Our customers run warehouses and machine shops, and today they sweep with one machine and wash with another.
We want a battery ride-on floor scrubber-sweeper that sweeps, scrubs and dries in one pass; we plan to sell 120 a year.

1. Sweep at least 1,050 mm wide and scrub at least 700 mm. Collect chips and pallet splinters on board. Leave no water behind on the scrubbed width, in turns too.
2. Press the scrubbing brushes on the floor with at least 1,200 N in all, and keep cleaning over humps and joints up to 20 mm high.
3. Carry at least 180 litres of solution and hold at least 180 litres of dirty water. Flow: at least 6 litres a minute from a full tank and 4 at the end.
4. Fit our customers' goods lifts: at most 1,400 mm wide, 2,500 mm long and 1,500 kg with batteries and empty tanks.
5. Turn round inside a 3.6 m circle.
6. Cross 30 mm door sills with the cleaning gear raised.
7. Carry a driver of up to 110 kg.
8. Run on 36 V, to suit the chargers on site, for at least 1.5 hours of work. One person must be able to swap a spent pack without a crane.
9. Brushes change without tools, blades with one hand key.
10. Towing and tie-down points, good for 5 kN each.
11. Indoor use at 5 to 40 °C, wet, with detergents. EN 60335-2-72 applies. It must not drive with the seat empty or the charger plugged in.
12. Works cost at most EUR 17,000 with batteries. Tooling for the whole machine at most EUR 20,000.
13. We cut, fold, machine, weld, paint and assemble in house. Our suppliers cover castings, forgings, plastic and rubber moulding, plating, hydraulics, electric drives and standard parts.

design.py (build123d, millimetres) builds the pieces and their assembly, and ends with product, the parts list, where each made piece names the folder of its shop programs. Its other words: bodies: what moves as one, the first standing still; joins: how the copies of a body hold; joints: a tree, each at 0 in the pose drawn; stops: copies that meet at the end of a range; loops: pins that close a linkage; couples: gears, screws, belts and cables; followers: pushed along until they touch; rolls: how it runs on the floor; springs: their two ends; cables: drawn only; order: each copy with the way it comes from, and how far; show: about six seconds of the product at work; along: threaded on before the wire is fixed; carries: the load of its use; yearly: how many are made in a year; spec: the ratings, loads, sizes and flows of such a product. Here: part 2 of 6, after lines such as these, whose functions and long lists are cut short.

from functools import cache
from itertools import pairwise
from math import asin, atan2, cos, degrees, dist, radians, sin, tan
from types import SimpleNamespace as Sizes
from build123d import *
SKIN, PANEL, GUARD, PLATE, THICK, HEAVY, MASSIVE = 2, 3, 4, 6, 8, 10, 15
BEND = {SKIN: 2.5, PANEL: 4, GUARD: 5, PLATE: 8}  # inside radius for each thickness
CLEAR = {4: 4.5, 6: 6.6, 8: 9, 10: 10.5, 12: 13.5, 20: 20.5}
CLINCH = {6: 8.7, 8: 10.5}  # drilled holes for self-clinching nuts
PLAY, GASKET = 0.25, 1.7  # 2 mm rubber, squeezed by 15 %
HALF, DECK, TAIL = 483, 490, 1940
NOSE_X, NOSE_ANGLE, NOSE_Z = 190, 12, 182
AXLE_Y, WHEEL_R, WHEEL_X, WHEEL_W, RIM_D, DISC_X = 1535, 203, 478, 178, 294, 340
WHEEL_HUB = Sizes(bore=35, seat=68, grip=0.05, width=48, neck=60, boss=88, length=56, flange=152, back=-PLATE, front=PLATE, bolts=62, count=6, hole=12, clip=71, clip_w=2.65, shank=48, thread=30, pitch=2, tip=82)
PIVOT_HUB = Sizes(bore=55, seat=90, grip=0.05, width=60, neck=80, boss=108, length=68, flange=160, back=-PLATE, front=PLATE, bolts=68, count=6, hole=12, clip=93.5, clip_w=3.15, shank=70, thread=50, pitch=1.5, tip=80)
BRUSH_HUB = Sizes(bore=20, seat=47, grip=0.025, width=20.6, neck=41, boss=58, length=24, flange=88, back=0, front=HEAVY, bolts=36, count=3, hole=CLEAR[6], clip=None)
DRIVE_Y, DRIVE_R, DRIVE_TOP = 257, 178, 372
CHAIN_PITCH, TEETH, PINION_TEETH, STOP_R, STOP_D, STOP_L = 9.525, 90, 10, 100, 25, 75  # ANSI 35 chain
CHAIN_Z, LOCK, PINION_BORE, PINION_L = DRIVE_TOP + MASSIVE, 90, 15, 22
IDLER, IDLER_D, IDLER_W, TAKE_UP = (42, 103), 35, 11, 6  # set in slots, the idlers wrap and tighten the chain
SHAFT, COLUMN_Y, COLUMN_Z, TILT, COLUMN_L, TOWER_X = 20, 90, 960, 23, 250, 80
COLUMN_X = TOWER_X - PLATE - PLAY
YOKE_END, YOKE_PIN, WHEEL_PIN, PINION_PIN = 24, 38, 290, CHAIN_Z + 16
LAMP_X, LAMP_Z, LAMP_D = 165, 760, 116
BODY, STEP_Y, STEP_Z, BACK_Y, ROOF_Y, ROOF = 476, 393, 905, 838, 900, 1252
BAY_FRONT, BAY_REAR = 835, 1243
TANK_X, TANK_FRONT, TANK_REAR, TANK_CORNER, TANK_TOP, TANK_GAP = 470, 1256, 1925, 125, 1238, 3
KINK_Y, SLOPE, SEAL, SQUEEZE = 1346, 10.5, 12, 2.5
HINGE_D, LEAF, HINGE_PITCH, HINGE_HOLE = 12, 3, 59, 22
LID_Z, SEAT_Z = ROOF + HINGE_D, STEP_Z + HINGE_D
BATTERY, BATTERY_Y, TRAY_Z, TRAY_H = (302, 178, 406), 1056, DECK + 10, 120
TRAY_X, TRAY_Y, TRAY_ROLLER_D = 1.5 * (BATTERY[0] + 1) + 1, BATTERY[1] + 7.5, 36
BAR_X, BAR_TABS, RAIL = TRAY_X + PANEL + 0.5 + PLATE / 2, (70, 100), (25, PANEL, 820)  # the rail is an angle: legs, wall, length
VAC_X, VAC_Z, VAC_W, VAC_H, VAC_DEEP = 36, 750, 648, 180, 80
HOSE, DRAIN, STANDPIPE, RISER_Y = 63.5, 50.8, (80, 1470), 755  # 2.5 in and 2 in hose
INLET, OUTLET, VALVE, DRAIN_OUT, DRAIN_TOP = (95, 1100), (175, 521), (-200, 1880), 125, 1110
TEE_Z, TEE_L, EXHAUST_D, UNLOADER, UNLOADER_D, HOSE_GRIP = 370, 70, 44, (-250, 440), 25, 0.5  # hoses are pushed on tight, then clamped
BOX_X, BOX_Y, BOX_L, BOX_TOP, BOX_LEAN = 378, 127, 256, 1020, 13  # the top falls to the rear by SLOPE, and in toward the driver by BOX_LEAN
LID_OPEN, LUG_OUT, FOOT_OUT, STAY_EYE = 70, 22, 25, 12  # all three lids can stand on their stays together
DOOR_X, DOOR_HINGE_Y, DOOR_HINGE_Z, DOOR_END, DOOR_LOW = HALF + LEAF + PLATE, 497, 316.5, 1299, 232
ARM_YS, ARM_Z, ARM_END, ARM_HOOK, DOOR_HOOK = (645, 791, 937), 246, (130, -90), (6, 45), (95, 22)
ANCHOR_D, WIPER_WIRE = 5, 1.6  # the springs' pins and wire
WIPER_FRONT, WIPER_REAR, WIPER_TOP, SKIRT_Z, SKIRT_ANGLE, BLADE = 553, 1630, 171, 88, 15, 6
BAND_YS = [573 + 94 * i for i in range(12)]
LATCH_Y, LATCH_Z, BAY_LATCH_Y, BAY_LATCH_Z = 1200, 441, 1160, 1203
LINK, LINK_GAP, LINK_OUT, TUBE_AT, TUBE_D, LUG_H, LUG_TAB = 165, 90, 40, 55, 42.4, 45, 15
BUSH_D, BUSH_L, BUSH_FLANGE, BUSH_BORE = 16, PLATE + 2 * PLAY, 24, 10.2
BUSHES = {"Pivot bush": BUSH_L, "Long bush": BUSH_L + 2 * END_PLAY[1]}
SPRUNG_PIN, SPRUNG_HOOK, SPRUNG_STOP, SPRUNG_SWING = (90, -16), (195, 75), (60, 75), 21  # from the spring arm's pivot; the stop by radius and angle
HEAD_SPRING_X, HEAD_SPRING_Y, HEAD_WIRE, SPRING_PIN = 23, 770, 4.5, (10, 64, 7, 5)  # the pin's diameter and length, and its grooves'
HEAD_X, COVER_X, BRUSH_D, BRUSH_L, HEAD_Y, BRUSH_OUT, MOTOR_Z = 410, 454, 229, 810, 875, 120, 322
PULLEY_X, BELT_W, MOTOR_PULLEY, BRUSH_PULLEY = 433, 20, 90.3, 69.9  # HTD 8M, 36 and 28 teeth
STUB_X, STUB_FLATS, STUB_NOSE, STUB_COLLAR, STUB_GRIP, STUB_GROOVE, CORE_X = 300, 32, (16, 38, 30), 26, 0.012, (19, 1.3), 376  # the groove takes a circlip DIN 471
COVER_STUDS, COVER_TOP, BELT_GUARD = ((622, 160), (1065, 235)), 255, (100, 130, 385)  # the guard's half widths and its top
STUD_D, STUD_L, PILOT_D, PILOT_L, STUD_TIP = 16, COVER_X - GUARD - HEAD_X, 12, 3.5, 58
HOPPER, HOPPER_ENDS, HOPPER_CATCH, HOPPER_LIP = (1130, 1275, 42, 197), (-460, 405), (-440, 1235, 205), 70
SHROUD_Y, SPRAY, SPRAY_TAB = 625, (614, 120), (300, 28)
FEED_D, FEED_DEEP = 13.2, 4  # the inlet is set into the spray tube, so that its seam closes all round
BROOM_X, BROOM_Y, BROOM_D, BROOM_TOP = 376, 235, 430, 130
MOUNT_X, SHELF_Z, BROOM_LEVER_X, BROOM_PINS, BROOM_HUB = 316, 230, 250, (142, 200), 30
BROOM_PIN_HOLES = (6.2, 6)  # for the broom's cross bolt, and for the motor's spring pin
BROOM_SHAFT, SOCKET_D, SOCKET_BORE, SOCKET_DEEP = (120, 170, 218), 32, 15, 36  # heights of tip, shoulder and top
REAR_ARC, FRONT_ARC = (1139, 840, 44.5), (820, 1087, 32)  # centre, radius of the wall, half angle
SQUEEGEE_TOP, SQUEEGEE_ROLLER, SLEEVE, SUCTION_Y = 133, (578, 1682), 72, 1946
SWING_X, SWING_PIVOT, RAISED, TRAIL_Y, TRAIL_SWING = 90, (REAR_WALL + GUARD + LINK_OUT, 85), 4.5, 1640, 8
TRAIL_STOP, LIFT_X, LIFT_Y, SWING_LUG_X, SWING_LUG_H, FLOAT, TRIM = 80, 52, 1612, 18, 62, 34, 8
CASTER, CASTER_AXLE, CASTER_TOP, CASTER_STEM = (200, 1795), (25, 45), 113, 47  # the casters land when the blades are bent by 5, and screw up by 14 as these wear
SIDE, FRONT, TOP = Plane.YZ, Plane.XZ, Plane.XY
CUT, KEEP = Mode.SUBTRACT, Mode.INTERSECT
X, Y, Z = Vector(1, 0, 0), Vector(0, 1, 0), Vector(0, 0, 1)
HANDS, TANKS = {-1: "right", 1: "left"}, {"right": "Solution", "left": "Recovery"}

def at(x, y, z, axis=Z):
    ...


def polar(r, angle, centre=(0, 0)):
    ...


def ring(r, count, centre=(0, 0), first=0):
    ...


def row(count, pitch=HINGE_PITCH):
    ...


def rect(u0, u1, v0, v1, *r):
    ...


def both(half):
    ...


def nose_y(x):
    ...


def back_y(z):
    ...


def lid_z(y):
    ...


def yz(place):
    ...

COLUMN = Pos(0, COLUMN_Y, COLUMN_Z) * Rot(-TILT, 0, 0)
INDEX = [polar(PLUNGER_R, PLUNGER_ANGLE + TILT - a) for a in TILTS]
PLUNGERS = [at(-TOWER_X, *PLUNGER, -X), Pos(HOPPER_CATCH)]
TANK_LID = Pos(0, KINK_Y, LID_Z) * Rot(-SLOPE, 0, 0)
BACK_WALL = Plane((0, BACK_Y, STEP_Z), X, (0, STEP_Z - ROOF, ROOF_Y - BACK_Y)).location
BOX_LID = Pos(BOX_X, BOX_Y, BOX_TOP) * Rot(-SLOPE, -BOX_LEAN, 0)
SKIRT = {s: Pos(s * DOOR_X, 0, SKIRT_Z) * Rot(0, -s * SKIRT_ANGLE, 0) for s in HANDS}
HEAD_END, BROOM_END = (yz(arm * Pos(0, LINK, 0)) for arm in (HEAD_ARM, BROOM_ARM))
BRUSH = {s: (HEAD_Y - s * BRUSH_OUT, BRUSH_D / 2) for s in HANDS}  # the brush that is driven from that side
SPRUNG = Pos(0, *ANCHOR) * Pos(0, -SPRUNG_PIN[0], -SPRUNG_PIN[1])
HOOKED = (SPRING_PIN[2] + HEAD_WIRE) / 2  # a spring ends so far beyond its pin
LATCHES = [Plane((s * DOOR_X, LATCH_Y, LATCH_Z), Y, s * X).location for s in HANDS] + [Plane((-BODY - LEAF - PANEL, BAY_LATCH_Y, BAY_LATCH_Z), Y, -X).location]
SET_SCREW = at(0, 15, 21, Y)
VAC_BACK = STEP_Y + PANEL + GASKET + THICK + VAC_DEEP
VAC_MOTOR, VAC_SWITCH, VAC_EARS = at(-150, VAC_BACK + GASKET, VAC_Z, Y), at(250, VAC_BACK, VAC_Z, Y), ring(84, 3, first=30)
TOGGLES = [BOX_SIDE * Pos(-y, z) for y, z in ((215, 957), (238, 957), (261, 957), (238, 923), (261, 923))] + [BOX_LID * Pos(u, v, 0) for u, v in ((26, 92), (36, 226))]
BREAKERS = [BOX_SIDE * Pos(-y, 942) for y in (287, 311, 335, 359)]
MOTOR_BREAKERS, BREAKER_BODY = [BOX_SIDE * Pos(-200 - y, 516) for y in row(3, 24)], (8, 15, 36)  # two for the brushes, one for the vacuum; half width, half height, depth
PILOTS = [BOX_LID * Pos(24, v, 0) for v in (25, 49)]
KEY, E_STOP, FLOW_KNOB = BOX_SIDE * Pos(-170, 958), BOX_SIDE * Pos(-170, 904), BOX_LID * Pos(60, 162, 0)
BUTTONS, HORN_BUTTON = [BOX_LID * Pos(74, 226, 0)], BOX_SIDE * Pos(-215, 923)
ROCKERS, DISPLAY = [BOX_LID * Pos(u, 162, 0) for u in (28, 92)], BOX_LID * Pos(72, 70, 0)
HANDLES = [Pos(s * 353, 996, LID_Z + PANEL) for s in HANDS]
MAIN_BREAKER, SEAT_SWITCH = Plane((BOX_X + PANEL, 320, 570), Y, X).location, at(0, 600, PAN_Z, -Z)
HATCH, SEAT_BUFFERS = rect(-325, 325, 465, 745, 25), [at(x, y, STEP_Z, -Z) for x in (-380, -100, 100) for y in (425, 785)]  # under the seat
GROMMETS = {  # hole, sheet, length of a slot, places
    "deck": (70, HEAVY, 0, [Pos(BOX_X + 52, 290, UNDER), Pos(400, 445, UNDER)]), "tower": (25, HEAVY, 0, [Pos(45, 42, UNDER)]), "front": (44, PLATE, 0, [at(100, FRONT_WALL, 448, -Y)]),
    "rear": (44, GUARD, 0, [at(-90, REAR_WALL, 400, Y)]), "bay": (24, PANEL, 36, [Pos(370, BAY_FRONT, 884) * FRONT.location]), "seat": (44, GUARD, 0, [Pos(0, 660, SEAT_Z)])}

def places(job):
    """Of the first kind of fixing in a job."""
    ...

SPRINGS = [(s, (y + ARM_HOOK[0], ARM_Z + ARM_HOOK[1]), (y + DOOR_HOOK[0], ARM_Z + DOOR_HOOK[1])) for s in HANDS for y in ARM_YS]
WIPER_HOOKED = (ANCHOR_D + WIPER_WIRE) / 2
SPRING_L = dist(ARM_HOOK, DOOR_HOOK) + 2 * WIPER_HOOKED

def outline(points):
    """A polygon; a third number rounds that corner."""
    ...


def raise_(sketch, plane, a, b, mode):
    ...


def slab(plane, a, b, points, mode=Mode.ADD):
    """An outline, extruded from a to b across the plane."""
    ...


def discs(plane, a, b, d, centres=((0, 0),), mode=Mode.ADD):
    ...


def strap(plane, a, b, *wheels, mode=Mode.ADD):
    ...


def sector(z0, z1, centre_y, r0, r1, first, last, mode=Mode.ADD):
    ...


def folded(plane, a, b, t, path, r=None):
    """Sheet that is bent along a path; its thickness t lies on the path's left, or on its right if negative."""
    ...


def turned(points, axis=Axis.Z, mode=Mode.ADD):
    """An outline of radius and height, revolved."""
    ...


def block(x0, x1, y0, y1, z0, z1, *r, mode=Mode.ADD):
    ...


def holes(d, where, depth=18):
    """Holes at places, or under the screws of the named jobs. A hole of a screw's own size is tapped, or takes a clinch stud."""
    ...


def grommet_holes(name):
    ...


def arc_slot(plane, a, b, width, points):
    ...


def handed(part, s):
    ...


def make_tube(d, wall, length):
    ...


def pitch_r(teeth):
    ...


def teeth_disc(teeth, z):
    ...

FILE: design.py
def make_tower():
    with BuildPart() as p:
        folded(TOP, DECK, 1000, PLATE, [(-TOWER_X, 126), (-TOWER_X, 10), (TOWER_X, 10), (TOWER_X, 126)])
        slab(SIDE, -TOWER_X, TOWER_X, [(10, DECK), (10, 948), (30, 948), (52, 1000, 38), (126, 1000, 38), (126, DECK)], KEEP)
        holes(BUSH_D + 0.3, [at(0, COLUMN_Y, COLUMN_Z, X)], TOWER_X)
        holes(12, PLUNGERS[:1])
        holes(6, ["tilt stop"])
        holes(CLINCH[8], ["apron"], 11)
        holes(CLEAR[8], ["lamps"])
    return p.part

def make_column():
    with BuildPart() as p:
        folded(TOP, -60, COLUMN_L - GUARD, PANEL, [(-COLUMN_X, 50), (-COLUMN_X, -50), (COLUMN_X, -50), (COLUMN_X, 50)])
        slab(SIDE, -TOWER_X, TOWER_X, [(-50, -23), (-42, -23), (-42, -48, 8), (-15, -60, 20), (20, -60, 20), (50, -20, 20), (50, COLUMN_L), (-50, COLUMN_L)], KEEP)
        holes(CLEAR[10], ["tilt"])
        holes(CLEAR[8], ["column cover"])
        discs(SIDE, -TOWER_X, 0, 6.3, INDEX, CUT)
        arc_slot(SIDE, 0, TOWER_X, CLEAR[6], INDEX[:2] + INDEX[3:])  # for the stop screw
    return p.part


def make_index_plate():  # doubles the column's cheek at the plunger
    with BuildPart() as p:
        slab(SIDE, 0, PANEL, [(-41, -20), (-41, -44), (-15, -56), (12, -56), (12, -26), (-20, -20)])
        discs(SIDE, 0, PANEL, 6.3, INDEX, CUT)
    return p.part


def make_column_top():
    with BuildPart() as p:
        block(-COLUMN_X + 1, COLUMN_X - 1, -49, 50, COLUMN_L - GUARD, COLUMN_L, 6)
        holes(26, [Pos(0, 0, COLUMN_L)])
        holes(CLEAR[8], [COLUMN.inverse() * q for q in places("bearing 3")])
    return p.part


def make_column_cover():
    x = COLUMN_X - PANEL
    with BuildPart() as p:
        folded(TOP, 30, COLUMN_L - GUARD, -GUARD, [(-x, 12), (-x, 54), (x, 54), (x, 12)])
        holes(CLINCH[8], ["column cover"])
    return p.part


def make_apron():
    y, corner = PLATE, NOSE_X - 0.6
    with BuildPart() as p:
        folded(TOP, DECK, 950, GUARD, [(-402, 92), (-402, y + nose_y(402.6)), (-corner, y), (corner, y), (470, y + nose_y(470.6))])
        with BuildSketch(mode=Mode.PRIVATE) as waste:
            outline([(82, 960), (86, 840, 25), (200, 838, 60), (243, 795, 15), (520, 795), (520, 960)])
            with Locations((LAMP_X, LAMP_Z)):
                Circle(LAMP_D / 2)
        middle, wing = (split(waste.sketch, SIDE.offset(corner), keep, mode=Mode.PRIVATE) for keep in (Keep.BOTTOM, Keep.TOP))
        facet = Plane(Pos(corner, y, 0) * Rot(0, 0, NOSE_ANGLE) * Pos(-corner, 0, 0) * FRONT.location)
        cuts = [raise_(middle, FRONT, 0, 20, Mode.PRIVATE), raise_(wing, facet, 5, -60, Mode.PRIVATE)]
        add([handed(c, s) for c in cuts for s in HANDS], mode=CUT)
        holes(CLEAR[8], ["apron"])
    return p.part


# Body


def foot(y, t):
    """A flange along the bottom of an upright, toward the front, with a relief at each end."""
    block(-406, 406, y - 10, y + 10, DECK, DECK + 12, mode=CUT)
    folded(SIDE, -400, 400, PANEL, [(y - 32, DECK), (y + t, DECK), (y + t, DECK + 20)])
    holes(CLEAR[8], ["front foot", "rear foot"])


def make_front_upright():
    lip, top = STEP_Y + PANEL, STEP_Z - PANEL
    with BuildPart() as p:
        folded(TOP, DECK, top, -PANEL, [(-408, lip), (-BODY, lip), (-BODY, BAY_FRONT), (BODY, BAY_FRONT), (BODY, lip), (408, lip)])
        block(-HALF, HALF, STEP_Y, lip + 12, top - 5, top, mode=CUT)
        foot(BAY_FRONT, 0)
        holes(CLINCH[6], ["pedestal"], 10)
        holes(6, ["bay panel"], 10)
        holes(CLEAR[8], ["horn", "stay", "bay hinge"], 10)
        holes(CLEAR[6], ["socket"], 10)
        for z in row(6, 24):
            strap(SIDE, BODY - PANEL, BODY, (540, VAC_Z + z, 4), (720, VAC_Z + z, 4), mode=CUT)  # cooling air for the vacuum motor
        grommet_holes("bay")
    return p.part


def make_pedestal():
    with BuildPart() as p:
        folded(SIDE, -BODY, BODY, -PANEL, [(STEP_Y, DECK), (STEP_Y, STEP_Z), (BACK_Y, STEP_Z), (ROOF_Y, ROOF), (ROOF_Y + 26, ROOF)])
        for s in HANDS:
            slab(Plane(BACK_WALL), -40, 5, rect(s * 360, s * HALF, 342, 380), CUT)
        slab(TOP, STEP_Z - PANEL, STEP_Z, HATCH, CUT)
        holes(CLEAR[8], ["vacuum box", "bay frame", "seat buffers"])
        holes(CLEAR[6], ["pedestal"])
        holes(CLEAR[4], ["catches"])
        holes(CLINCH[6], ["seat hinge"])
    return p.part


def make_seat_lid():
    with BuildPart() as p:
        block(-405, 408, 400, 807, SEAT_Z, SEAT_Z + GUARD, 14)
        holes(CLEAR[8], ["seat", "seat lid"])
        grommet_holes("seat")
    return p.part

def make_rear_upright():
    top = ROOF - PLATE
    with BuildPart() as p:
        folded(TOP, DECK, top, PANEL, [(-BODY, 1671), (-BODY, BAY_REAR), (BODY, BAY_REAR), (BODY, 1671)])
        with BuildSketch(SIDE):  # the sweep of the wings
            with BuildLine():
                Spline((1320, top), (1335, 1080), (1431, 818), (1541, 655), (1640, 548), (1671, DECK))
                Polyline((1671, DECK), (1700, DECK), (1700, top), (1320, top))
            make_face()
        extrude(amount=HALF, both=True, mode=CUT)
        foot(BAY_REAR, PANEL)
        holes(6, ["bay panel"], 10)
        holes(CLEAR[6], ["bay lid foot"])
        slab(FRONT, BAY_REAR, BAY_REAR + 5, rect(-BODY + 20, -BODY + 28, BAY_LATCH_Z - 10, BAY_LATCH_Z + 10), CUT)  # for the latch
    return p.part


def make_bay_frame():
    behind = PANEL / cos(atan2(ROOF_Y - BACK_Y, ROOF - STEP_Z))
    with BuildPart() as p:
        folded(SIDE, -BODY, BODY, -PLATE, [(back_y(1208) + behind, 1208), (ROOF_Y + behind, ROOF), (1305, ROOF)])
        block(-400, 400, 850, 1208, 1200, ROOF, 15, mode=CUT)
        holes(CLINCH[8], ["bay frame"])
        holes(6, ["lid hinges"])
    return p.part


def bay_outline(front, rear):
    return [(front, DECK + 5), (rear, DECK + 5), (rear, ROOF - 8), (back_y(ROOF - 8), ROOF - 8), (back_y(STEP_Z + 5), STEP_Z + 5)]


def make_bay_door():
    x = -BODY - LEAF - PANEL
    with BuildPart() as p:
        folded(TOP, DECK + 5, ROOF - 5, -PANEL, [(x, 830), (x, 1216), (x + 5, BAY_REAR - 1)])
        slab(SIDE, -HALF, -BODY + 10, bay_outline(back_y(STEP_Z + 5), 1260), KEEP)
        slab(Plane(LATCHES[2]), -5, 0, rect(-42, 42, -15, 15), CUT)
        holes(CLEAR[8], ["bay door"])
    return p.part


def make_bay_panel():
    with BuildPart() as p:
        slab(SIDE, BODY, BODY + PANEL, bay_outline(795, 1290) + [(795, STEP_Z - 20)])
        holes(CLEAR[6], ["bay panel", "disconnect"])
    return p.part


def make_bay_lid():
    with BuildPart() as p:
        block(-BODY, BODY, ROOF_Y, 1244, LID_Z, LID_Z + PANEL, 4)
        for place in HANDLES:
            slab(Plane(place), -PANEL, 0, rect(-20, 20, -56, 56), CUT)
        holes(CLEAR[8], ["bay lid"])
    return p.part


def make_stay_lug():
    with BuildPart() as p:
        slab(SIDE, -PLATE / 2, PLATE / 2, both([(20, LUG_OUT), (10, -11, 10)]))
        holes(6, [at(0, 0, 0, X)])
    return p.part


def make_battery_tray():
    with BuildPart() as p:
        folded(SIDE, -TRAY_X, TRAY_X, PANEL, [(-TRAY_Y, TRAY_H), (-TRAY_Y, 0), (TRAY_Y, 0), (TRAY_Y, TRAY_H)])
    return p.part


def make_tray_end():
    with BuildPart() as p:
        slab(SIDE, -PANEL / 2, PANEL / 2, both([(TRAY_Y, 0, BEND[PANEL] + PANEL), (TRAY_Y, TRAY_H)]))
    return p.part


def make_holding_bar():  # drops into the deck and keeps the tray in
    inner, outer = BAR_TABS
    with BuildPart() as p:
        slab(SIDE, -PLATE / 2, PLATE / 2, both([(inner, 0), (inner, -25, 4), (outer, -25, 4), (outer, 0), (150, 0), (150, 65, 10)]))
        strap(SIDE, -PLATE, PLATE, (-35, 40, 12), (35, 40, 12), mode=CUT)
    return p.part


def make_vacuum_flange(t, screw):  # the tapped flange and its gasket
    with BuildPart() as p:
        slab(FRONT, 0, t, rect(-VAC_W / 2 - 33, VAC_W / 2 + 33, -VAC_H / 2 - 33, VAC_H / 2 + 33, 10))
        slab(FRONT, 0, t, rect(-VAC_W / 2 + 8, VAC_W / 2 - 8, -VAC_H / 2 + 8, VAC_H / 2 - 8, 6), CUT)
        holes(screw, [Pos(-VAC_X, -STEP_Y, -VAC_Z) * q for q in places("vacuum box")])
    return p.part


def make_vacuum_box():
    y, z = VAC_BACK - VAC_DEEP, VAC_H / 2
    with BuildPart() as p:
        folded(SIDE, VAC_X - VAC_W / 2 + PANEL, VAC_X + VAC_W / 2 - PANEL, PANEL, [(y, VAC_Z - z), (VAC_BACK, VAC_Z - z), (VAC_BACK, VAC_Z + z), (y, VAC_Z + z)])
        holes(40, [VAC_MOTOR])
        holes(HOSE - 2 * SKIN, [at(STANDPIPE[0], VAC_BACK, VAC_Z, Y)])
        holes(6, ["vacuum motor"])
        holes(CLINCH[8], [VAC_SWITCH])
        holes(UNLOADER_D, [Pos(*UNLOADER, VAC_Z - z)])
    return p.part


def make_motor_foot(t):  # the vacuum motor's foot and its gasket
    with BuildPart() as p:
        discs(TOP, 0, t, 144)
        for u, v in VAC_EARS:
            strap(TOP, 0, t, (u * 0.8, v * 0.8, 14), (u, v, 9))
        holes(40, [Pos()])
        holes(CLEAR[6], [Pos(*c) for c in VAC_EARS])
    return p.part


def make_vacuum_end():
    with BuildPart() as p:
        slab(SIDE, -PANEL / 2, PANEL / 2, [(0, -VAC_H / 2), (VAC_DEEP, -VAC_H / 2, 7), (VAC_DEEP, VAC_H / 2, 7), (0, VAC_H / 2)])
    return p.part


# Tanks; each is the left one, mirrored if s is -1
TANK_PLAN = [(TANK_GAP, TANK_FRONT), (TANK_X, TANK_FRONT), (TANK_X, TANK_REAR - TANK_CORNER), (TANK_X - TANK_CORNER, TANK_REAR), (TANK_GAP, TANK_REAR)]
TANK_DROP = (SEAL + GUARD) / cos(radians(SLOPE))  # from the lid to the rim of the walls
TANK_KINK = KINK_Y + (LID_Z - TANK_DROP - TANK_TOP) / tan(radians(SLOPE))
TANK_SIDE = [(TANK_FRONT, DECK + GUARD), (TANK_REAR, DECK + GUARD), (TANK_REAR, lid_z(TANK_REAR) - TANK_DROP), (TANK_KINK, TANK_TOP, BEND[GUARD]), (TANK_FRONT, TANK_TOP)]
TANK_MOUTH = [(40, 125, 30), (430, 125, 30), (430, 430, 30), (370, 490, 30), (40, 490, 30)]


def make_tank_shell(s):
    with BuildPart() as p:
        folded(TOP, DECK + GUARD, TANK_TOP, SKIN, [(x + SKIN * (x == TANK_GAP), y) for x, y in TANK_PLAN])
        slab(SIDE, 0, HALF, TANK_SIDE, KEEP)
        block(0, HALF, TANK_REAR - SKIN, TANK_REAR, TANK_SIDE[2][1], TANK_TOP, mode=CUT)
        holes(CLEAR[6], ["left lid foot"])
        if s > 0:
            for d, (x, z) in ((HOSE, INLET), (DRAIN, OUTLET)):
                holes(d - 2 * SKIN, [at(x, TANK_REAR, z, Y)])
    return handed(p.part, s)


def make_tank_wall():
    with BuildPart() as p:
        slab(SIDE, -SKIN / 2, SKIN / 2, TANK_SIDE)
    return p.part


def make_tank_frame():  # stiffens the walls against water and vacuum
    with BuildPart() as p:
        with BuildSketch():
            outline(TANK_PLAN)
            offset(amount=-SKIN)
            offset(amount=-40, mode=CUT)
            fillet(vertices(), 20)
        extrude(amount=PANEL)
    return p.part


def make_tank_floor(s):
    with BuildPart() as p:
        slab(TOP, DECK, DECK + GUARD, [(s * x, y, 3) if x > TANK_GAP else (s * x, y) for x, y in TANK_PLAN])
        holes(*((HOSE + 0.3, [Pos(*STANDPIPE, DECK)]) if s > 0 else (20, [Pos(*VALVE, DECK)])))
        if s < 0:
            holes(12.2, ["level switch"])
    return p.part


def make_tank_top(s):
    with BuildPart() as p:
        folded(SIDE, TANK_GAP, TANK_X, GUARD, [(TANK_FRONT, TANK_TOP), TANK_SIDE[3][:2], TANK_SIDE[2]])
        slab(Plane(TANK_LID), -30, 0, TANK_MOUTH, CUT)
        slab(Plane(TANK_LID), -30, 0, [(TANK_X + 10, 455), (TANK_X + 10, 600), (TANK_X - TANK_CORNER - 8, 600)], CUT)
        if s < 0:
            holes(12.7, [Pos(100, 1330, TANK_TOP)])  # vent
    return handed(p.part, s)


def make_tank_lid(s):
    with BuildPart() as p:
        folded(SIDE, s, s * BODY, PANEL, [(1270, LID_Z), (KINK_Y, LID_Z), (1935, lid_z(1935))])
        slab(Plane(TANK_LID), -1, 5, [(s * (BODY + 10), 456), (s * (BODY + 10), 610), (s * 336, 610)], CUT)
        holes(CLEAR[8], [f"{HANDS[s]} lid", f"{HANDS[s]} buffer"])
        if s > 0:
            holes(CLEAR[6], ["shield"])
    return p.part


def make_shield():  # turns the incoming water down
    with BuildPart() as p:
        folded(SIDE, INLET[0] - 47, INLET[0] + 47, -PANEL, [(395, -150), (410, 0), (460, 0)])
        holes(CLEAR[6], [TANK_LID.inverse() * q for q in places("shield")])
    return p.part


def make_hose_bracket():  # an open clip: the plugged hose pulls out of it
    with BuildPart() as p:
        slab(TOP, 0, PANEL, both([(40, 0), (40, DRAIN_OUT + 36, 5)]))
        holes(DRAIN + 9, [Pos(0, DRAIN_OUT, 0)])
        slab(TOP, 0, PANEL, both([(26, DRAIN_OUT), (26, DRAIN_OUT + 20), (33, DRAIN_OUT + 37)]), CUT)
    return p.part


# Control box


def under_top(x, y):
    """The point of the box top's underside that lies over x, y."""
    return Plane(BOX_LID).offset(-PANEL).intersect(Axis((x, y, 0), Z))


def make_control_box():
    y0, y1, top, corner = BOX_Y, BOX_Y + BOX_L, BOX_TOP + 30, BEND[PANEL] + PANEL
    with BuildPart() as p:
        folded(TOP, DECK + PLATE, top, -PANEL, [(HALF, y0 + 24), (HALF, y0), (BOX_X, y0), (BOX_X, y1), (HALF, y1), (HALF, y1 - 24)])
        for y in (y0 + PANEL, y1):
            slab(FRONT, y - PANEL, y, [(x, under_top(x, y).Z) for x in (BOX_X, HALF)] + [(HALF, top), (BOX_X, top)], CUT)
        for x in (BOX_X, HALF - PANEL):
            slab(SIDE, x, x + PANEL, [(y, under_top(x, y).Z) for y in (y0, y1)] + [(y1, top), (y0, top)], CUT)
        for x, y in rect(BOX_X, HALF - corner, y0 + corner, y1):  # the bends end level, and the weld fills the gap
            block(x, x + corner, y - corner, y, under_top(x, y).Z, top, mode=CUT)
        block(HALF - PANEL, HALF, y0 + 17, y1 - 17, 615, 905, mode=CUT)  # lets the controller in
        holes(CLEAR[8], ["controller"], 5)
        holes(CLEAR[6], ["contactor"])
        holes(CLINCH[6], ["box cover"])
        holes(12.2, TOGGLES[:5] + BREAKERS + [HORN_BUTTON] + MOTOR_BREAKERS)
        holes(14, [MAIN_BREAKER])
        holes(22.3, [KEY, E_STOP])  # panel holes to IEC 60947-5-1
    return p.part


def make_box_floor():
    with BuildPart() as p:
        block(BOX_X, HALF, BOX_Y, BOX_Y + BOX_L, DECK, DECK + PLATE, 7)
        holes(CLEAR[8], ["box floor"])
        holes(84, GROMMETS["deck"][3][:1])
    return p.part


def make_box_top():
    local = BOX_LID.inverse()
    corners = [Plane(BOX_LID).to_local_coords(under_top(x, y)) for x, y in rect(BOX_X, HALF, BOX_Y, BOX_Y + BOX_L)]
    with BuildPart() as p:
        slab(TOP, -PANEL, 0, [(c.X, c.Y, 7) for c in corners])
        holes(12.2, [local * q for q in TOGGLES[5:] + PILOTS])
        holes(22.3, [local * q for q in BUTTONS + [FLOW_KNOB]])
        for place, w, h in [(q, 11, 18) for q in ROCKERS] + [(DISPLAY, 24, 48)]:
            slab(Plane(local * place), -PANEL, 0, rect(-w, w, -h, h), CUT)
    return p.part


def make_box_cover():
    with BuildPart() as p:
        slab(SIDE, HALF, HALF + PANEL, [(BOX_Y, DECK + PANEL, 4), (BOX_Y + BOX_L, DECK + PANEL, 4), *((y, under_top(HALF, y).Z + PANEL, 4) for y in (BOX_Y + BOX_L, BOX_Y))])
        holes(CLEAR[6], ["box cover"])
    return p.part


# Side doors and wipers


def make_door():
    front, x = DOOR_HINGE_Y + 9, DOOR_X - PLATE
    with BuildPart() as p:
        slab(SIDE, x, DOOR_X, [(front, 134, 8), (547, 134, 10), (711, DOOR_LOW, 10), (DOOR_END, DOOR_LOW, 6), (DOOR_END, 485, 6), (front, 485, 6)])
        slab(Plane(LATCHES[1]), -PLATE, 0, rect(-42, 42, -15, 15), CUT)
        holes(CLEAR[8], ["left door"])
        holes(CLEAR[10], ["left arms"])
        discs(SIDE, x, DOOR_X, ANCHOR_D, [end for _, _, end in SPRINGS[:3]], CUT)
    return p.part


def make_wiper_arm():
    with BuildPart() as p:
        strap(SIDE, -PLATE / 2, PLATE / 2, (0, 0, 14), (*ARM_END, 14))
        strap(SIDE, -PLATE / 2, PLATE / 2, (0, 0, 14), (*ARM_HOOK, 9))
        holes(BUSH_D + 0.3, [at(0, 0, 0, X), at(0, *ARM_END, X)])
        holes(ANCHOR_D, [at(0, *ARM_HOOK, X)])
    return p.part


def make_wiper_spring():
    d = SPRING[0]
    with BuildPart() as p:
        add(make_tube(*SPRING))
        for z in (WIPER_HOOKED, SPRING_L - WIPER_HOOKED):
            strap(SIDE, -d, d, (0, z, ANCHOR_D / 2), (d, z, ANCHOR_D / 2), mode=CUT)
    return p.part


def make_wiper(s):
    with BuildPart() as p:
        folded(FRONT, WIPER_FRONT, WIPER_REAR, -PLATE, [(DOOR_X, WIPER_TOP), (DOOR_X, SKIRT_Z), polar(44, SKIRT_ANGLE - 90, (DOOR_X, SKIRT_Z))])
        slab(SIDE, HALF, DOOR_X, [(WIPER_FRONT, SKIRT_Z + 4), (689, WIPER_TOP), (WIPER_FRONT, WIPER_TOP)], CUT)
        slab(Plane(SKIRT[1] * SIDE.location), -10, 40, rect(1435, WIPER_REAR, -4, 100), CUT)
        holes(CLEAR[10], ["left wiper", at(DOOR_X, 1361, 154, X)])
        holes(CLEAR[8], ["left hook"])
        holes(6, ["left band"])
        for z in (121, 151):
            strap(SIDE, HALF, DOOR_X, (1181, z - 4, 3.5), (1181, z + 4, 3.5), mode=CUT)
    return handed(p.part, s)


def make_wiper_strip(t, depth, corner):  # the blade and its band
    with BuildPart() as p:
        slab(SIDE, -t / 2, t / 2, [(WIPER_FRONT, -depth, corner), (WIPER_REAR, -depth, 2), (WIPER_REAR, -4), (WIPER_FRONT, -4)])
        holes(CLEAR[6], [at(0, y, -18, X) for y in BAND_YS])
    return p.part


def make_wiper_hook(s):  # the rising head lifts the wiper by it; when the door shuts, its ramp rides up on the raised head
    x = DOOR_X - PLATE
    knee = (x - 19, 257)
    with BuildPart() as p:
        folded(FRONT, 1094, 1172, GUARD, [(x, 105), (x, 178), knee, polar(135, 160, knee)])
        holes(CLEAR[8], ["left hook"])
    return handed(p.part, s)


def make_pivot_bush(length):
    with BuildPart() as p:
        discs(TOP, 0, length, BUSH_D)
        discs(TOP, length, length + SKIN, BUSH_FLANGE)
        holes(BUSH_BORE, [Pos()])
    return p.part


# Lift linkages


def make_link(tube=False):
    with BuildPart() as p:
        for end in (0, LINK):
            strap(SIDE, -PLATE / 2, PLATE / 2, (end, 0, 16), (TUBE_AT, 0, 30 if tube else 16))
        holes(BUSH_D + 0.3, [at(0, end, 0, X) for end in (0, LINK)])
    return p.part


def make_lever(pin):
    with BuildPart() as p:
        strap(SIDE, -PLATE / 2, PLATE / 2, (TUBE_AT, 0, 28), (*pin, 12))
        holes(TUBE_D + 0.4, [at(0, TUBE_AT, 0, X)])
        holes(10.3, [at(0, *pin, X)])
    return p.part


def make_link_bracket():
    with BuildPart() as p:
        slab(SIDE, -PLATE / 2, PLATE / 2, [(-LINK_OUT, -LINK_GAP - 25), (20, -LINK_GAP - 25, 20), (20, 25, 20), (-LINK_OUT, 25)])
        holes(CLEAR[10], [at(0, 0, -z, X) for z in (0, LINK_GAP)])
    return p.part


def make_swing_bracket():  # the slots set the squeegee's pitch, and level it from side to side
    with BuildPart() as p:
        slab(SIDE, -PLATE / 2, PLATE / 2, [(-LINK_OUT, -28), (20, -28, 18), (20, 35, 20), (-LINK_OUT, 115)])
        strap(SIDE, -PLATE, PLATE, *[(0, s * TRIM, CLEAR[10] / 2) for s in HANDS], mode=CUT)
    return p.part


def make_actuator_lug():  # its tab is welded in a slot of the deck
    with BuildPart() as p:
        slab(SIDE, -PLATE / 2, PLATE / 2, both([(LUG_TAB, -LUG_H - HEAVY), (LUG_TAB, -LUG_H), (28, -LUG_H), (13, 15, 14)]))
        holes(10.3, [at(0, 0, 0, X)])
    return p.part


def make_swing_lug():  # with the rod right out, its bolt stands in the middle of the slot
    with BuildPart() as p:
        slab(SIDE, -PLATE / 2, PLATE / 2, both([(28, -SWING_LUG_H), (13, 15, 14)]))
        strap(SIDE, -PLATE, PLATE, (0, 0, 5.15), (0, -FLOAT, 5.15), mode=CUT)
    return p.part


def make_anchor():
    y, z = yz(SPRUNG)
    with BuildPart() as p:
        slab(SIDE, PLAY + PLATE / 2, PLAY + 1.5 * PLATE, [(y - 45, DECK), (y + 55, DECK), (y + 55, z + 80, 25), (y - 45, z + 80, 40)])
        holes(CLEAR[10], ["spring arm"])
    return p.part


def make_spring_arm():  # the head's actuator hangs from it and pushes it up against the springs, so that the head floats
    r, angle = SPRUNG_STOP
    with BuildPart() as p:
        slab(SIDE, -PLATE / 2, PLATE / 2, [(-20, -20, 18), (98, -31, 12), (212, 62, 14), (212, 92, 14), (-4, 80, 18)])
        holes(BUSH_D + 0.3, [at(0, 0, 0, X)])
        holes(10.3, [at(0, *pin, X) for pin in (SPRUNG_PIN, SPRUNG_HOOK)])
        arc_slot(SIDE, -PLATE, PLATE, BUSH_D + 0.3, [polar(r, angle - k * SPRUNG_SWING) for k in (0, 0.5, 1)])
    return p.part


def make_spring_pin():
    d, length, groove, width = SPRING_PIN
    with BuildPart() as p:
        discs(TOP, -length / 2, length / 2, d)
        for s in HANDS:
            turned(rect(groove / 2, d, s * HEAD_SPRING_X - width / 2, s * HEAD_SPRING_X + width / 2), mode=CUT)
    return p.part


def make_head_spring():
    with BuildPart() as p:
        add(make_tube(*HEAD_SPRING))
        holes(SPRING_PIN[0], [at(0, 0, z, Y) for z in (HOOKED, HEAD_SPRING[2] - HOOKED)], HEAD_SPRING[0])
    return p.part

# Brush head


def make_head_side(s):
    x, hand, (y0, y1, z0, z1) = s * HEAD_X, HANDS[s], HOPPER
    with BuildPart() as p:
        slab(SIDE, x, x + s * PLATE, [(592, 45, 10), (625, 25, 20), (1270, 25, 20), (1290, 36, 5), (1290, 240, 15), (1090, 240, 10), (1015, 392, 15), (668, 392, 20), (668, 265, 10), (592, 240, 15)])
        strap(SIDE, x, x + s * PLATE, (*BRUSH[-s], BRUSH_D / 2 + 3), (BRUSH[-s][0], 0, BRUSH_D / 2 + 3), mode=CUT)
        if s < 0:
            slab(SIDE, x, x + s * PLATE, rect(y0 - 2, y1 + 2, z0, z1 + 2, 1), CUT)
        holes(BRUSH_HUB.neck, [at(x, *BRUSH[s], X)])
        holes(34, [at(x, HEAD_Y, MOTOR_Z, X)])
        holes(CLEAR[10], [f"{hand} head"])
        holes(6, [f"{hand} driver", f"{hand} belt guard"])
        holes(STUD_D + 0.3, [at(x, *stud, X) for stud in COVER_STUDS])
        for place in places(f"{hand} motor"):  # slots, to tighten the belt
            strap(SIDE, x, x + s * PLATE, *[(*polar(k * 5, 90 - s * 30, yz(place)), CLEAR[8] / 2) for k in (-1, 1)], mode=CUT)
    return p.part


def make_shroud():
    with BuildPart() as p:
        folded(SIDE, -HEAD_X, HEAD_X, -PANEL, [(SHROUD_Y, 40), (SHROUD_Y, 170), (690, 245), (1060, 245), (1122, 208)])
        holes(CLINCH[6], ["spray tube"])
    return p.part


def make_spray_tube():
    d, wall, length = SPRAY_TUBE
    with BuildPart() as p:
        turned(rect(d / 2 - wall, d / 2, -length / 2, length / 2))
        holes(JET_D, [at(0, -d / 2, z, Y) for z in JETS], d / 2)
        holes(FEED_D, [at(0, d / 2, FEED_X, Y)], FEED_DEEP)
        with Locations(at(0, d / 2 - FEED_DEEP, FEED_X, -Y)):  # the inlet seats on the drill's point
            Cone(FEED_D / 2, 0, 0.3 * FEED_D, align=(Align.CENTER, Align.CENTER, Align.MIN), mode=CUT)
    return p.part


def make_spray_tab():
    with BuildPart() as p:
        slab(FRONT, -PANEL, 0, rect(-15, 15, -10, SPRAY_TAB[1] + 12, 4))
        holes(CLEAR[6], [at(0, 0, SPRAY_TAB[1], Y)])
    return p.part


def head_skirt(out, t, z0, z1, rear):
    """A layer of the cover, so far outside its face, with the front end turned in."""
    k = tan(radians(22.5))
    corner = (COVER_X + out, 600 - k * out)
    folded(TOP, z0, z1, t, [polar(70 + k * out, 225, corner), corner, (corner[0], rear)], BEND[GUARD] + GUARD + out - t)


def make_brush_cover(s):
    with BuildPart() as p:
        head_skirt(0, GUARD, 42, COVER_TOP, 1182)
        slab(SIDE, HEAD_X, COVER_X, rect(1122, 1200, 20, 209, 6), CUT)
        slab(SIDE, HEAD_X, COVER_X, rect(1085, 1200, 236, 280, 4), CUT)  # the wiper's hook lies here
        block(300, HALF, 500, 610, 85, COVER_TOP, mode=CUT)
        holes(PILOT_D + 0.5, ["left cover"])
        holes(CLINCH[6], ["left curtain", *(at(COVER_X, *yz(q), X) for q in places(f"{HANDS[s]} idler"))])
        holes(BRUSH_HUB.neck, [at(COVER_X, *BRUSH[-s], X)])
    return handed(p.part, s)


def make_cover_spacer():  # welded in the head's side; its pilot locates the cover, its thread takes a wing nut
    neck = STUD_L + PILOT_L
    with BuildPart() as p:
        turned([(0, 0), (STUD_D / 2, 0), (STUD_D / 2, STUD_L), (PILOT_D / 2, STUD_L), (PILOT_D / 2, neck - 1), (PILOT_D / 2 - 1, neck), (4, neck), (4, STUD_TIP - 1), (3, STUD_TIP), (0, STUD_TIP)])
        turned(rect(3.1, 4, neck, neck + 2), mode=CUT)
    return p.part


def make_belt_guard():
    (inner, outer, top), x = BELT_GUARD, HEAD_X + PLATE + PANEL
    with BuildPart() as p:
        folded(TOP, COVER_TOP + 2, top, PANEL, [(x, -outer), (x, -inner), (COVER_X, -inner), (COVER_X, inner), (x, inner), (x, outer)])
        holes(CLEAR[6], [Pos(0, -HEAD_Y, 0) * q for q in places("left belt guard")])
    return p.part


def make_curtain_strip(out, t, z0):  # the curtain and its band, the same on both sides
    with BuildPart() as p:
        head_skirt(out, t, z0, 72, 1120)
        holes(CLEAR[6], ["left curtain", *(Pos(0, 0, -44) * q for q in places("left curtain") if not z0)])  # the curtain can be turned over
    return p.part


def make_brush_stub(face, end, pin=None):  # its cone leads the brush on to the hexagon
    (tip, base, nose), (groove, width) = STUB_NOSE, STUB_GROOVE
    collar, shoulder, seat = face - BRUSH_HUB.length - 3, face - BRUSH_HUB.width, (SHAFT + STUB_GRIP) / 2
    with BuildPart() as p:
        slab(TOP, 0, collar, ring(STUB_FLATS / 2 / cos(radians(30)), 6))
        turned([(0, 0), (tip / 2, 0), (base / 2, nose), (base / 2, collar), (0, collar)], mode=KEEP)
        turned([(0, collar), (STUB_COLLAR / 2, collar), (STUB_COLLAR / 2, shoulder), (seat, shoulder), (seat, face), (SHAFT / 2, face), (SHAFT / 2, end - 0.5), (SHAFT / 2 - 0.5, end), (0, end)])
        turned(rect(groove / 2, SHAFT, face, face + width), mode=CUT)
        if pin:
            holes(6, [at(0, 0, pin, Y)])
    return p.part


def make_hopper():
    y0, y1, z0, z1 = HOPPER
    with BuildPart() as p:
        folded(SIDE, *HOPPER_ENDS, SKIN, [(y0, z0 + HOPPER_LIP), (y0, z0), (y1, z0), (y1, z1), (y0 + 30, z1)])
        discs(FRONT, y1 - 5, y1, 5, [(x, z0 + z) for x in row(19, 40) for z in (20, 45)], CUT)
        discs(TOP, z0, z0 + SKIN, 5, [(x, (y0 + y1) / 2 + y) for x in row(19, 40) for y in row(2, 60)], CUT)
        holes(8.5, [Pos(HOPPER_CATCH)])
    return p.part


def make_hopper_end(stop=0):  # the end that is pulled stands higher, and stops at the catch
    y0, y1, z0, z1 = HOPPER
    with BuildPart() as p:
        slab(SIDE, -SKIN / 2, SKIN / 2, rect(y0, y1, z0, z1 + stop, 4.5))
        if stop:
            slab(SIDE, -SKIN, SKIN, rect(y0 + 28, y1 - 28, z1 - 45, z1 - 17, 12), CUT)
    return p.part


def make_hopper_catch():
    _, y, z = HOPPER_CATCH
    with BuildPart() as p:
        block(HOPPER_ENDS[0], -HEAD_X - PLATE, y - 22, y + 22, z - PLATE, z)
        holes(12, [Pos(HOPPER_CATCH)])
    return p.part


# Side brooms


def make_broom_mount():
    x, y = MOUNT_X - BROOM_X, BROOM_END[0] - BROOM_Y
    with BuildPart() as p:
        folded(FRONT, -y - 18, y + 18, PLATE, [(x, BROOM_END[1] + 18), (x, SHELF_Z), (48, SHELF_Z)])
        holes(CLEAR[10], [at(x, s * y, BROOM_END[1] - z, X) for s in HANDS for z in (0, LINK_GAP)])
        holes(CLEAR[6], [Pos(*c, SHELF_Z) for c in ring(28, 6, first=90)])
        holes(24, [Pos(0, 0, SHELF_Z)])
    return p.part


def make_broom_shaft():
    tip, shoulder, top = BROOM_SHAFT
    with BuildPart() as p:
        turned([(0, tip), (SHAFT / 2 - 1, tip), (SHAFT / 2, tip + 1), (SHAFT / 2, shoulder), (SOCKET_D / 2, shoulder), (SOCKET_D / 2, top), (0, top)])
        discs(TOP, top - SOCKET_DEEP, top, SOCKET_BORE, mode=CUT)
        for d, z in zip(BROOM_PIN_HOLES, BROOM_PINS):
            holes(d, [at(0, 0, z, Y)])
    return p.part


# Squeegee


def make_squeegee_strip(arc, out, t, z0, z1, job, screw, slots=0):
    """A rolled wall, blade or band, so far outside the wall's inner radius."""
    y, r, half = arc
    with BuildPart() as p:
        sector(z0, z1, y, r + out, r + out + t, 90 - half, 90 + half)
        holes(screw, [job])
        for a in row(slots, 6):
            slab(Plane(Pos(0, y, 0) * Rot(0, 0, a)), z0, z0 + 20, rect(-3, 3, r - 20, r + 20), CUT)
    return p.part


def make_squeegee_top():
    z0, z1 = SQUEEGEE_TOP - THICK, SQUEEGEE_TOP
    with BuildPart() as p:
        sector(z0, z1, REAR_ARC[0], 600, REAR_ARC[1] + PLATE, 90 - REAR_ARC[2], 90 + REAR_ARC[2])
        discs(TOP, z0, z1, 2 * FRONT_ARC[1], [(0, FRONT_ARC[0])], CUT)
        block(-125, 125, 1850, 1930, z0, z1, 15)
        holes(HOSE - 2 * SKIN, [Pos(0, SUCTION_Y, z1)])
        holes(8, ["squeegee knobs", "roller brackets"])
    return p.part


def make_roller_bracket():
    inner, outer = (tuple(q.position)[:2] for q in places("roller brackets")[:1:-1])
    with BuildPart() as p:
        strap(TOP, -PLATE / 2, PLATE / 2, (*SQUEEGEE_ROLLER, 30), (*outer, 15))
        strap(TOP, -PLATE / 2, PLATE / 2, (*inner, 15), (*outer, 15))
        discs(TOP, -PLATE, PLATE, CLEAR[8], [inner, outer], CUT)
        discs(TOP, -PLATE, PLATE, 12.5, [SQUEEGEE_ROLLER], CUT)
    return p.part


def make_trail_arm():
    z, (x, y) = SQUEEGEE_TOP, CASTER
    with BuildPart() as p:
        slab(TOP, z, z + PLATE, both([(22, TRAIL_Y - 22, 20), (22, TRAIL_Y + 15, 10), (62, 1700, 10), (62, 1770, 20), (x + 28, y - 28, 20), (x + 28, y + 28, 20), (135, 1896, 15)]))
        holes(BUSH_D + 0.3, places("trail arm")[:1])
        holes(12.5, ["casters"])
        arc_slot(TOP, z, z + PLATE, BUSH_D + 0.3, [polar(TRAIL_STOP, 90 + a, (0, TRAIL_Y)) for a in row(3, TRAIL_SWING)])
        for u, v, _ in (q.position for q in places("squeegee knobs")):  # open slots: a squeegee that catches on a post slips out of them
            strap(TOP, z, z + PLATE, (u, v, CLEAR[8] / 2), (u, v + 40, CLEAR[8] / 2), mode=CUT)
    return p.part


def make_swing_plate():
    (y, z), top = SWING_PIVOT, SQUEEGEE_TOP - PLAY
    with BuildPart() as p:
        folded(FRONT, y - 22, 1760, -PLATE, [(-SWING_X, z - 22), (-SWING_X, top), (SWING_X, top), (SWING_X, z - 22)])
        holes(BUSH_D + 0.3, ["right swing plate", "left swing plate"])
        holes(CLEAR[10], ["trail arm"])
    return p.part


# Bought parts
ACROSS_FLATS = {6: 10, 8: 13, 10: 16, 12: 18, 20: 30, 30: 46}
NUT_HEIGHT = {6: 7, 8: 9.2, 10: 11.4, 12: 14.4, 20: 24}
WASHER = {8: (4.2, 8, 0, 1.6), 10: (5.25, 10, 0, 2), 12: (6.5, 12, 0, 2.5)}
CLINCH_NUT = {6: (11, 4, 0.9), 8: (12.7, 5.5, 1.4)}  # across, high, shank


def hexagon(d, z0, z1):
    slab(TOP, z0, z1, ring(ACROSS_FLATS[d] / 2 / cos(radians(30)), 6))


@cache
def make_fixing(standard):
    if standard in BUSHES:
        return make_pivot_bush(BUSHES[standard])
    kind, size = standard.split()
    d, length = map(float, (size[1:] + "x0").split("x")[:2]) if size[0] == "M" else (0, 0)
    with BuildPart() as p:
        if kind == "ISO7380":
            turned([(0, -length), (d / 2, -length), (d / 2, 0), (0.875 * d, 0), (0.8 * d, 0.22 * d), (0.35 * d, 0.55 * d), (0, 0.55 * d)])
        elif kind == "ISO4026":
            discs(TOP, -length, 0, d)
        elif kind == "ISO7089":
            turned(rect(*WASHER[d]))
        elif kind == "STUD":
            discs(TOP, 0, length, d)
        elif kind == "CLINCH":
            across, high, shank = CLINCH_NUT[d]
            turned([(d / 2, -shank), (CLINCH[d] / 2, -shank), (CLINCH[d] / 2, 0), (across / 2, 0), (across / 2, high), (d / 2, high)])
        elif kind in ("ISO4014", "ISO4017"):
            hexagon(d, 0, 0.63 * d)
            discs(TOP, -length, 0, d)
        elif kind == "DIN1587":
            hexagon(d, 0, 0.8 * d)
            turned([(0, 0.8 * d), (0.77 * d, 0.8 * d), (0.77 * d, 2 * d, 0.75 * d), (0, 2 * d)])
            discs(TOP, 0, 1.2 * d, d, mode=CUT)
        elif kind == "Star":
            turned([(0, -14), (4, -14), (4, 0), (11, 0), (11, 14), (25, 18), (25, 32, 4), (0, 32)])
            discs(TOP, 14, 32, 16, ring(29, 7), CUT)
        elif kind == "DIN315":
            turned([(d / 2, 0), (d, 0), (0.8 * d, 1.3 * d), (d / 2, 1.3 * d)])
            for s in HANDS:
                slab(FRONT, -0.2 * d, 0.2 * d, [(s * 0.7 * d, 0.5 * d), (s * 2.5 * d, d, 4), (s * 2.5 * d, 2.6 * d, 5), (s * 1.2 * d, 2.6 * d, 3), (s * 0.7 * d, 1.2 * d)])
        elif kind == "Shoulder":
            shoulder = STAY_EYE + 2 * PLAY
            turned([(0, -shoulder - 9.5), (3, -shoulder - 9.5), (3, -shoulder), (4, -shoulder), (4, 0), (6.5, 0), (6.5, 5.5, 0.5), (0, 5.5)])
        elif kind == "Panel":
            turned(rect(11, 14, 0, 5))
        else:
            hexagon(d, 0, 6 if kind == "ISO4035" else NUT_HEIGHT[d])
            discs(TOP, 0, 30, d, mode=CUT)
    return p.part


def make_turned(*points):
    with BuildPart() as p:
        turned(points)
    return p.part


def make_outer_ring(h):
    r = h.neck / 2 - 2.95
    return make_turned((r, 0), (h.seat / 2, 0), (h.seat / 2, h.width), (r, h.width), (r - 4, h.width / 2))


def make_inner_ring(h, chamfer):
    r = h.neck / 2 - 3
    return make_turned((h.bore / 2 + chamfer, 0), (r, 0), (r - 4, h.width / 2), (r, h.width), (h.bore / 2, h.width), (h.bore / 2, chamfer))


def make_spindle_nut():
    d, z = WHEEL_HUB.thread, WHEEL_HUB.width
    with BuildPart() as p:
        hexagon(d, z, z + d)
        holes(d, [Pos(0, 0, z)], d)
    return p.part


def make_kingpin_nut():
    with BuildPart() as p:
        turned(rect(PIVOT_HUB.thread / 2, 35, 0, 14))
        with PolarLocations(35, 4):
            Box(5, 6, 28, mode=CUT)
    return p.part


def make_circlip(inner, outer, t):  # a tapered ring, drawn at its mean width
    with BuildPart() as p:
        turned(rect(inner / 2, outer / 2, -t, 0))
        block(0, outer, -outer / 9, outer / 9, -t, 0, mode=CUT)
    return p.part


def make_tyre():  # the tread, and the bond to the rim
    bore = RIM_D / 2 + 0.05
    with BuildPart() as p:
        turned([(bore, 0), (WHEEL_R - 14, 0, 6), (WHEEL_R, 16, 12), (WHEEL_R, WHEEL_W - 16, 12), (WHEEL_R - 14, WHEEL_W, 6), (bore, WHEEL_W)])
        with Locations(*[Rot(0, 0, 10 + 20 * i) * Pos(WHEEL_R, 0, WHEEL_W / 2 + s * 55) * Rot(s * 30, 0, 0) for i in range(18) for s in HANDS]):
            Box(10, 8, 100, mode=CUT)
    return p.part


def make_drive():  # motor, gears and brake
    top = DRIVE_TOP - DRIVE_R
    with BuildPart() as p:
        slab(SIDE, 70, 130, [(-105, top), (105, top), (105, -105, 100), (-105, -105, 100)])
        block(-70, 130, -90, 90, top - 14, top, 20)
        discs(SIDE, -85, 70, 150)
        discs(SIDE, 130, 168, 100, [(0, 95)])
        holes(10, [Pos(0, -DRIVE_Y, -DRIVE_R) * q for q in places("drive")], 31)
    return p.part


def make_drive_wheel():
    with BuildPart() as p:
        turned([(75.1, -50), (90, -50), (90, -58), (132, -58), (132, -63.5), (168, -63.5), (DRIVE_R, -52), (DRIVE_R, 52), (168, 63.5), (75.1, 63.5)])
        discs(TOP, -64, -58, 15, ring(112, 8, first=12))
    return p.part


def make_pinion():
    with BuildPart() as p:
        teeth_disc(PINION_TEETH, 0)
        turned([(0, GUARD), (9.5, GUARD), (9.5, 9.5), (14, 9.5), (14, PINION_L), (0, PINION_L)])  # the neck clears the plates of an ANSI 35 chain
        holes(PINION_BORE, [Pos()], PINION_L)
        holes(6, [at(0, 0, PINION_PIN - CHAIN_Z, X)])
    return p.part


def make_chain():  # two bands, as wide as the side plates at their waists, that straddle the teeth, and a roller at each idler
    large, small, bend, (x, y) = pitch_r(TEETH), pitch_r(PINION_TEETH), IDLER_D / 2 + 2.5, IDLER
    pinion, sprocket = (0, COLUMN_Y), (0, DRIVE_Y)
    leaves = degrees(atan2(y - COLUMN_Y, x) + asin((small + bend) / dist(IDLER, pinion)))  # headings of the two free spans
    arrives = degrees(atan2(DRIVE_Y - y, -x) - asin((large + bend) / dist(IDLER, sprocket)))
    with BuildPart() as p:
        for out, mode in ((2.4, Mode.ADD), (-2.4, CUT)):
            with BuildSketch() as loop:
                outline(both([polar(small + out, leaves - 90, pinion), *(polar(bend - out, a + 90, IDLER) for a in (leaves, arrives)), polar(large + out, arrives - 90, sprocket)]))
                for centre, r, how in ((pinion, small + out, Mode.ADD), (sprocket, large + out, Mode.ADD), (IDLER, bend - out, CUT), ((-x, y), bend - out, CUT)):
                    with Locations(centre):
                        Circle(r, mode=how)
            for z0, z1 in ((-1.4, -0.1), (GUARD + 0.1, GUARD + 1.4)):
                raise_(loop.sketch, TOP, z0, z1, mode)
        discs(TOP, -1, GUARD + 1, 4.6, both([polar(bend, (leaves + arrives) / 2 + 90, IDLER)]))
    return p.part


def make_belt():  # without its teeth
    with BuildPart() as p:
        for out, mode in ((3, Mode.ADD), (0, CUT)):
            strap(SIDE, -BELT_W / 2, BELT_W / 2, (0, 0, MOTOR_PULLEY / 2 + out), (-BRUSH_OUT, BRUSH_D / 2 - MOTOR_Z, BRUSH_PULLEY / 2 + out), mode=mode)
    return p.part


def make_pulley(d, flange=0):  # cross-drilled between two teeth, which are left out
    w = BELT_W / 2 + 1
    with BuildPart() as p:
        turned(rect(SHAFT / 2, d / 2, -w, w))
        if flange:
            for s in HANDS:
                turned(rect(SHAFT / 2, flange / 2, s * w, s * (w + 3)))
        holes(6, [at(0, 0, 0, Y)], d)
    return p.part


def make_flange_bearing():
    with BuildPart() as p:
        for s in HANDS:
            strap(TOP, 0, 8, (0, 0, 27), (s * 35.5, 0, 9.5))
        discs(TOP, 8, 17, 50)
        turned([(0, 0), (15.05, 0), (15.05, 5), (17.05, 8), (15.05, 11), (15.05, 17), (0, 17)], mode=CUT)
        holes(CLEAR[8], [Pos(x, 0, 0) for x in row(2, 71)])
    return p.part


def make_insert():
    with BuildPart() as p:
        turned([(SHAFT / 2, 1), (15, 1), (15, 5), (17, 8), (15, 11), (15, 25), (SHAFT / 2, 25)])
        holes(5, [SET_SCREW], 7)
    return p.part


def make_yoke():
    with BuildPart() as p:
        turned([(0, 17), (20, 17), (20, 52), (SHAFT / 2, 52), (SHAFT / 2, YOKE_END), (0, YOKE_END)])
        for s in HANDS:
            slab(SIDE, s * 13, s * 18, both([(6.5, -6.5, 6), (6.5, 18)]))
        holes(8.1, [at(0, 0, 0, X)], 20)
    return p.part


def make_pinned_yoke(pin):
    with BuildPart() as p:
        add(make_yoke())
        holes(6, [at(0, 0, YOKE_PIN, pin)], 21)
    return p.part


def make_cross():
    with BuildPart() as p:
        Sphere(9)
        discs(SIDE, -18, 18, 8)
        discs(FRONT, -18, 18, 8)
    return p.part


def make_steering_wheel():
    with BuildPart() as p:
        with Locations((0, 0, 370)):
            Torus(154, 13)
        turned([(0, 277), (38, 277), (38, 298), (66, 300), (72, 308), (0, 308)])
        for a in (30, 150, 270):
            spoke = Plane(Rot(0, 0, a) * FRONT.location)
            slab(spoke, -17, 17, [(50, 301), (72, 301), (152, 362), (146, 372), (62, 316), (50, 316)])
            discs(TOP, 308, 338, 14, [polar(36, a)])
        turned([(0, 338), (56, 338), (56, 342), (0, 346)])
        discs(TOP, 277, 308, SHAFT, mode=CUT)
        holes(6, [at(0, 0, WHEEL_PIN, X)], 40)
    return p.part


def make_shackle():
    with BuildPart() as p:
        with BuildLine(FRONT) as bow:
            Spline((-23, -12), (-28, -31), (-37, -56), (-26, -82), (0, -92), (26, -82), (37, -56), (28, -31), (23, -12), tangents=((0, -1), (0, 1)))
        with BuildSketch(Plane((-23, 0, -12))):
            Circle(9)
        sweep(path=bow.line)
        for s in HANDS:
            discs(SIDE, s * 13.5, s * 33, 46)
        discs(SIDE, -33, 0, 20.2, mode=CUT)
        discs(SIDE, 0, 33, 20, mode=CUT)
    return p.part


def make_shackle_pin():
    with BuildPart() as p:
        discs(SIDE, -33, 35, 20)
        discs(SIDE, 35, 58, 12)
        discs(SIDE, -41, -33, 32)
        for s in HANDS:
            strap(FRONT, -3, 3, (-40, s * 6, 6), (-56, s * 16, 11))
    return p.part

def make_leaf(length, second, *drilling):
    """One leaf of a butt hinge; the first carries the pin."""
    knuckle, r = length / 11, HINGE_D / 2
    with BuildPart() as p:
        block(0, 36, -r, LEAF - r, -length / 2, length / 2)
        discs(TOP, -length / 2, length / 2, HINGE_D)
        for i, z in enumerate(row(11, knuckle)):
            if i % 2 != second:
                block(-7, 7, -7, 7, z - knuckle / 2 - 0.2, z + knuckle / 2 + 0.2, mode=CUT)
        discs(TOP, -length / 2, length / 2, 6.1 if second else 6, mode=CUT if second else Mode.ADD)
        for d, count in drilling:
            holes(d, [at(HINGE_HOLE, 0, z, Y) for z in row(count)])
    return p.part
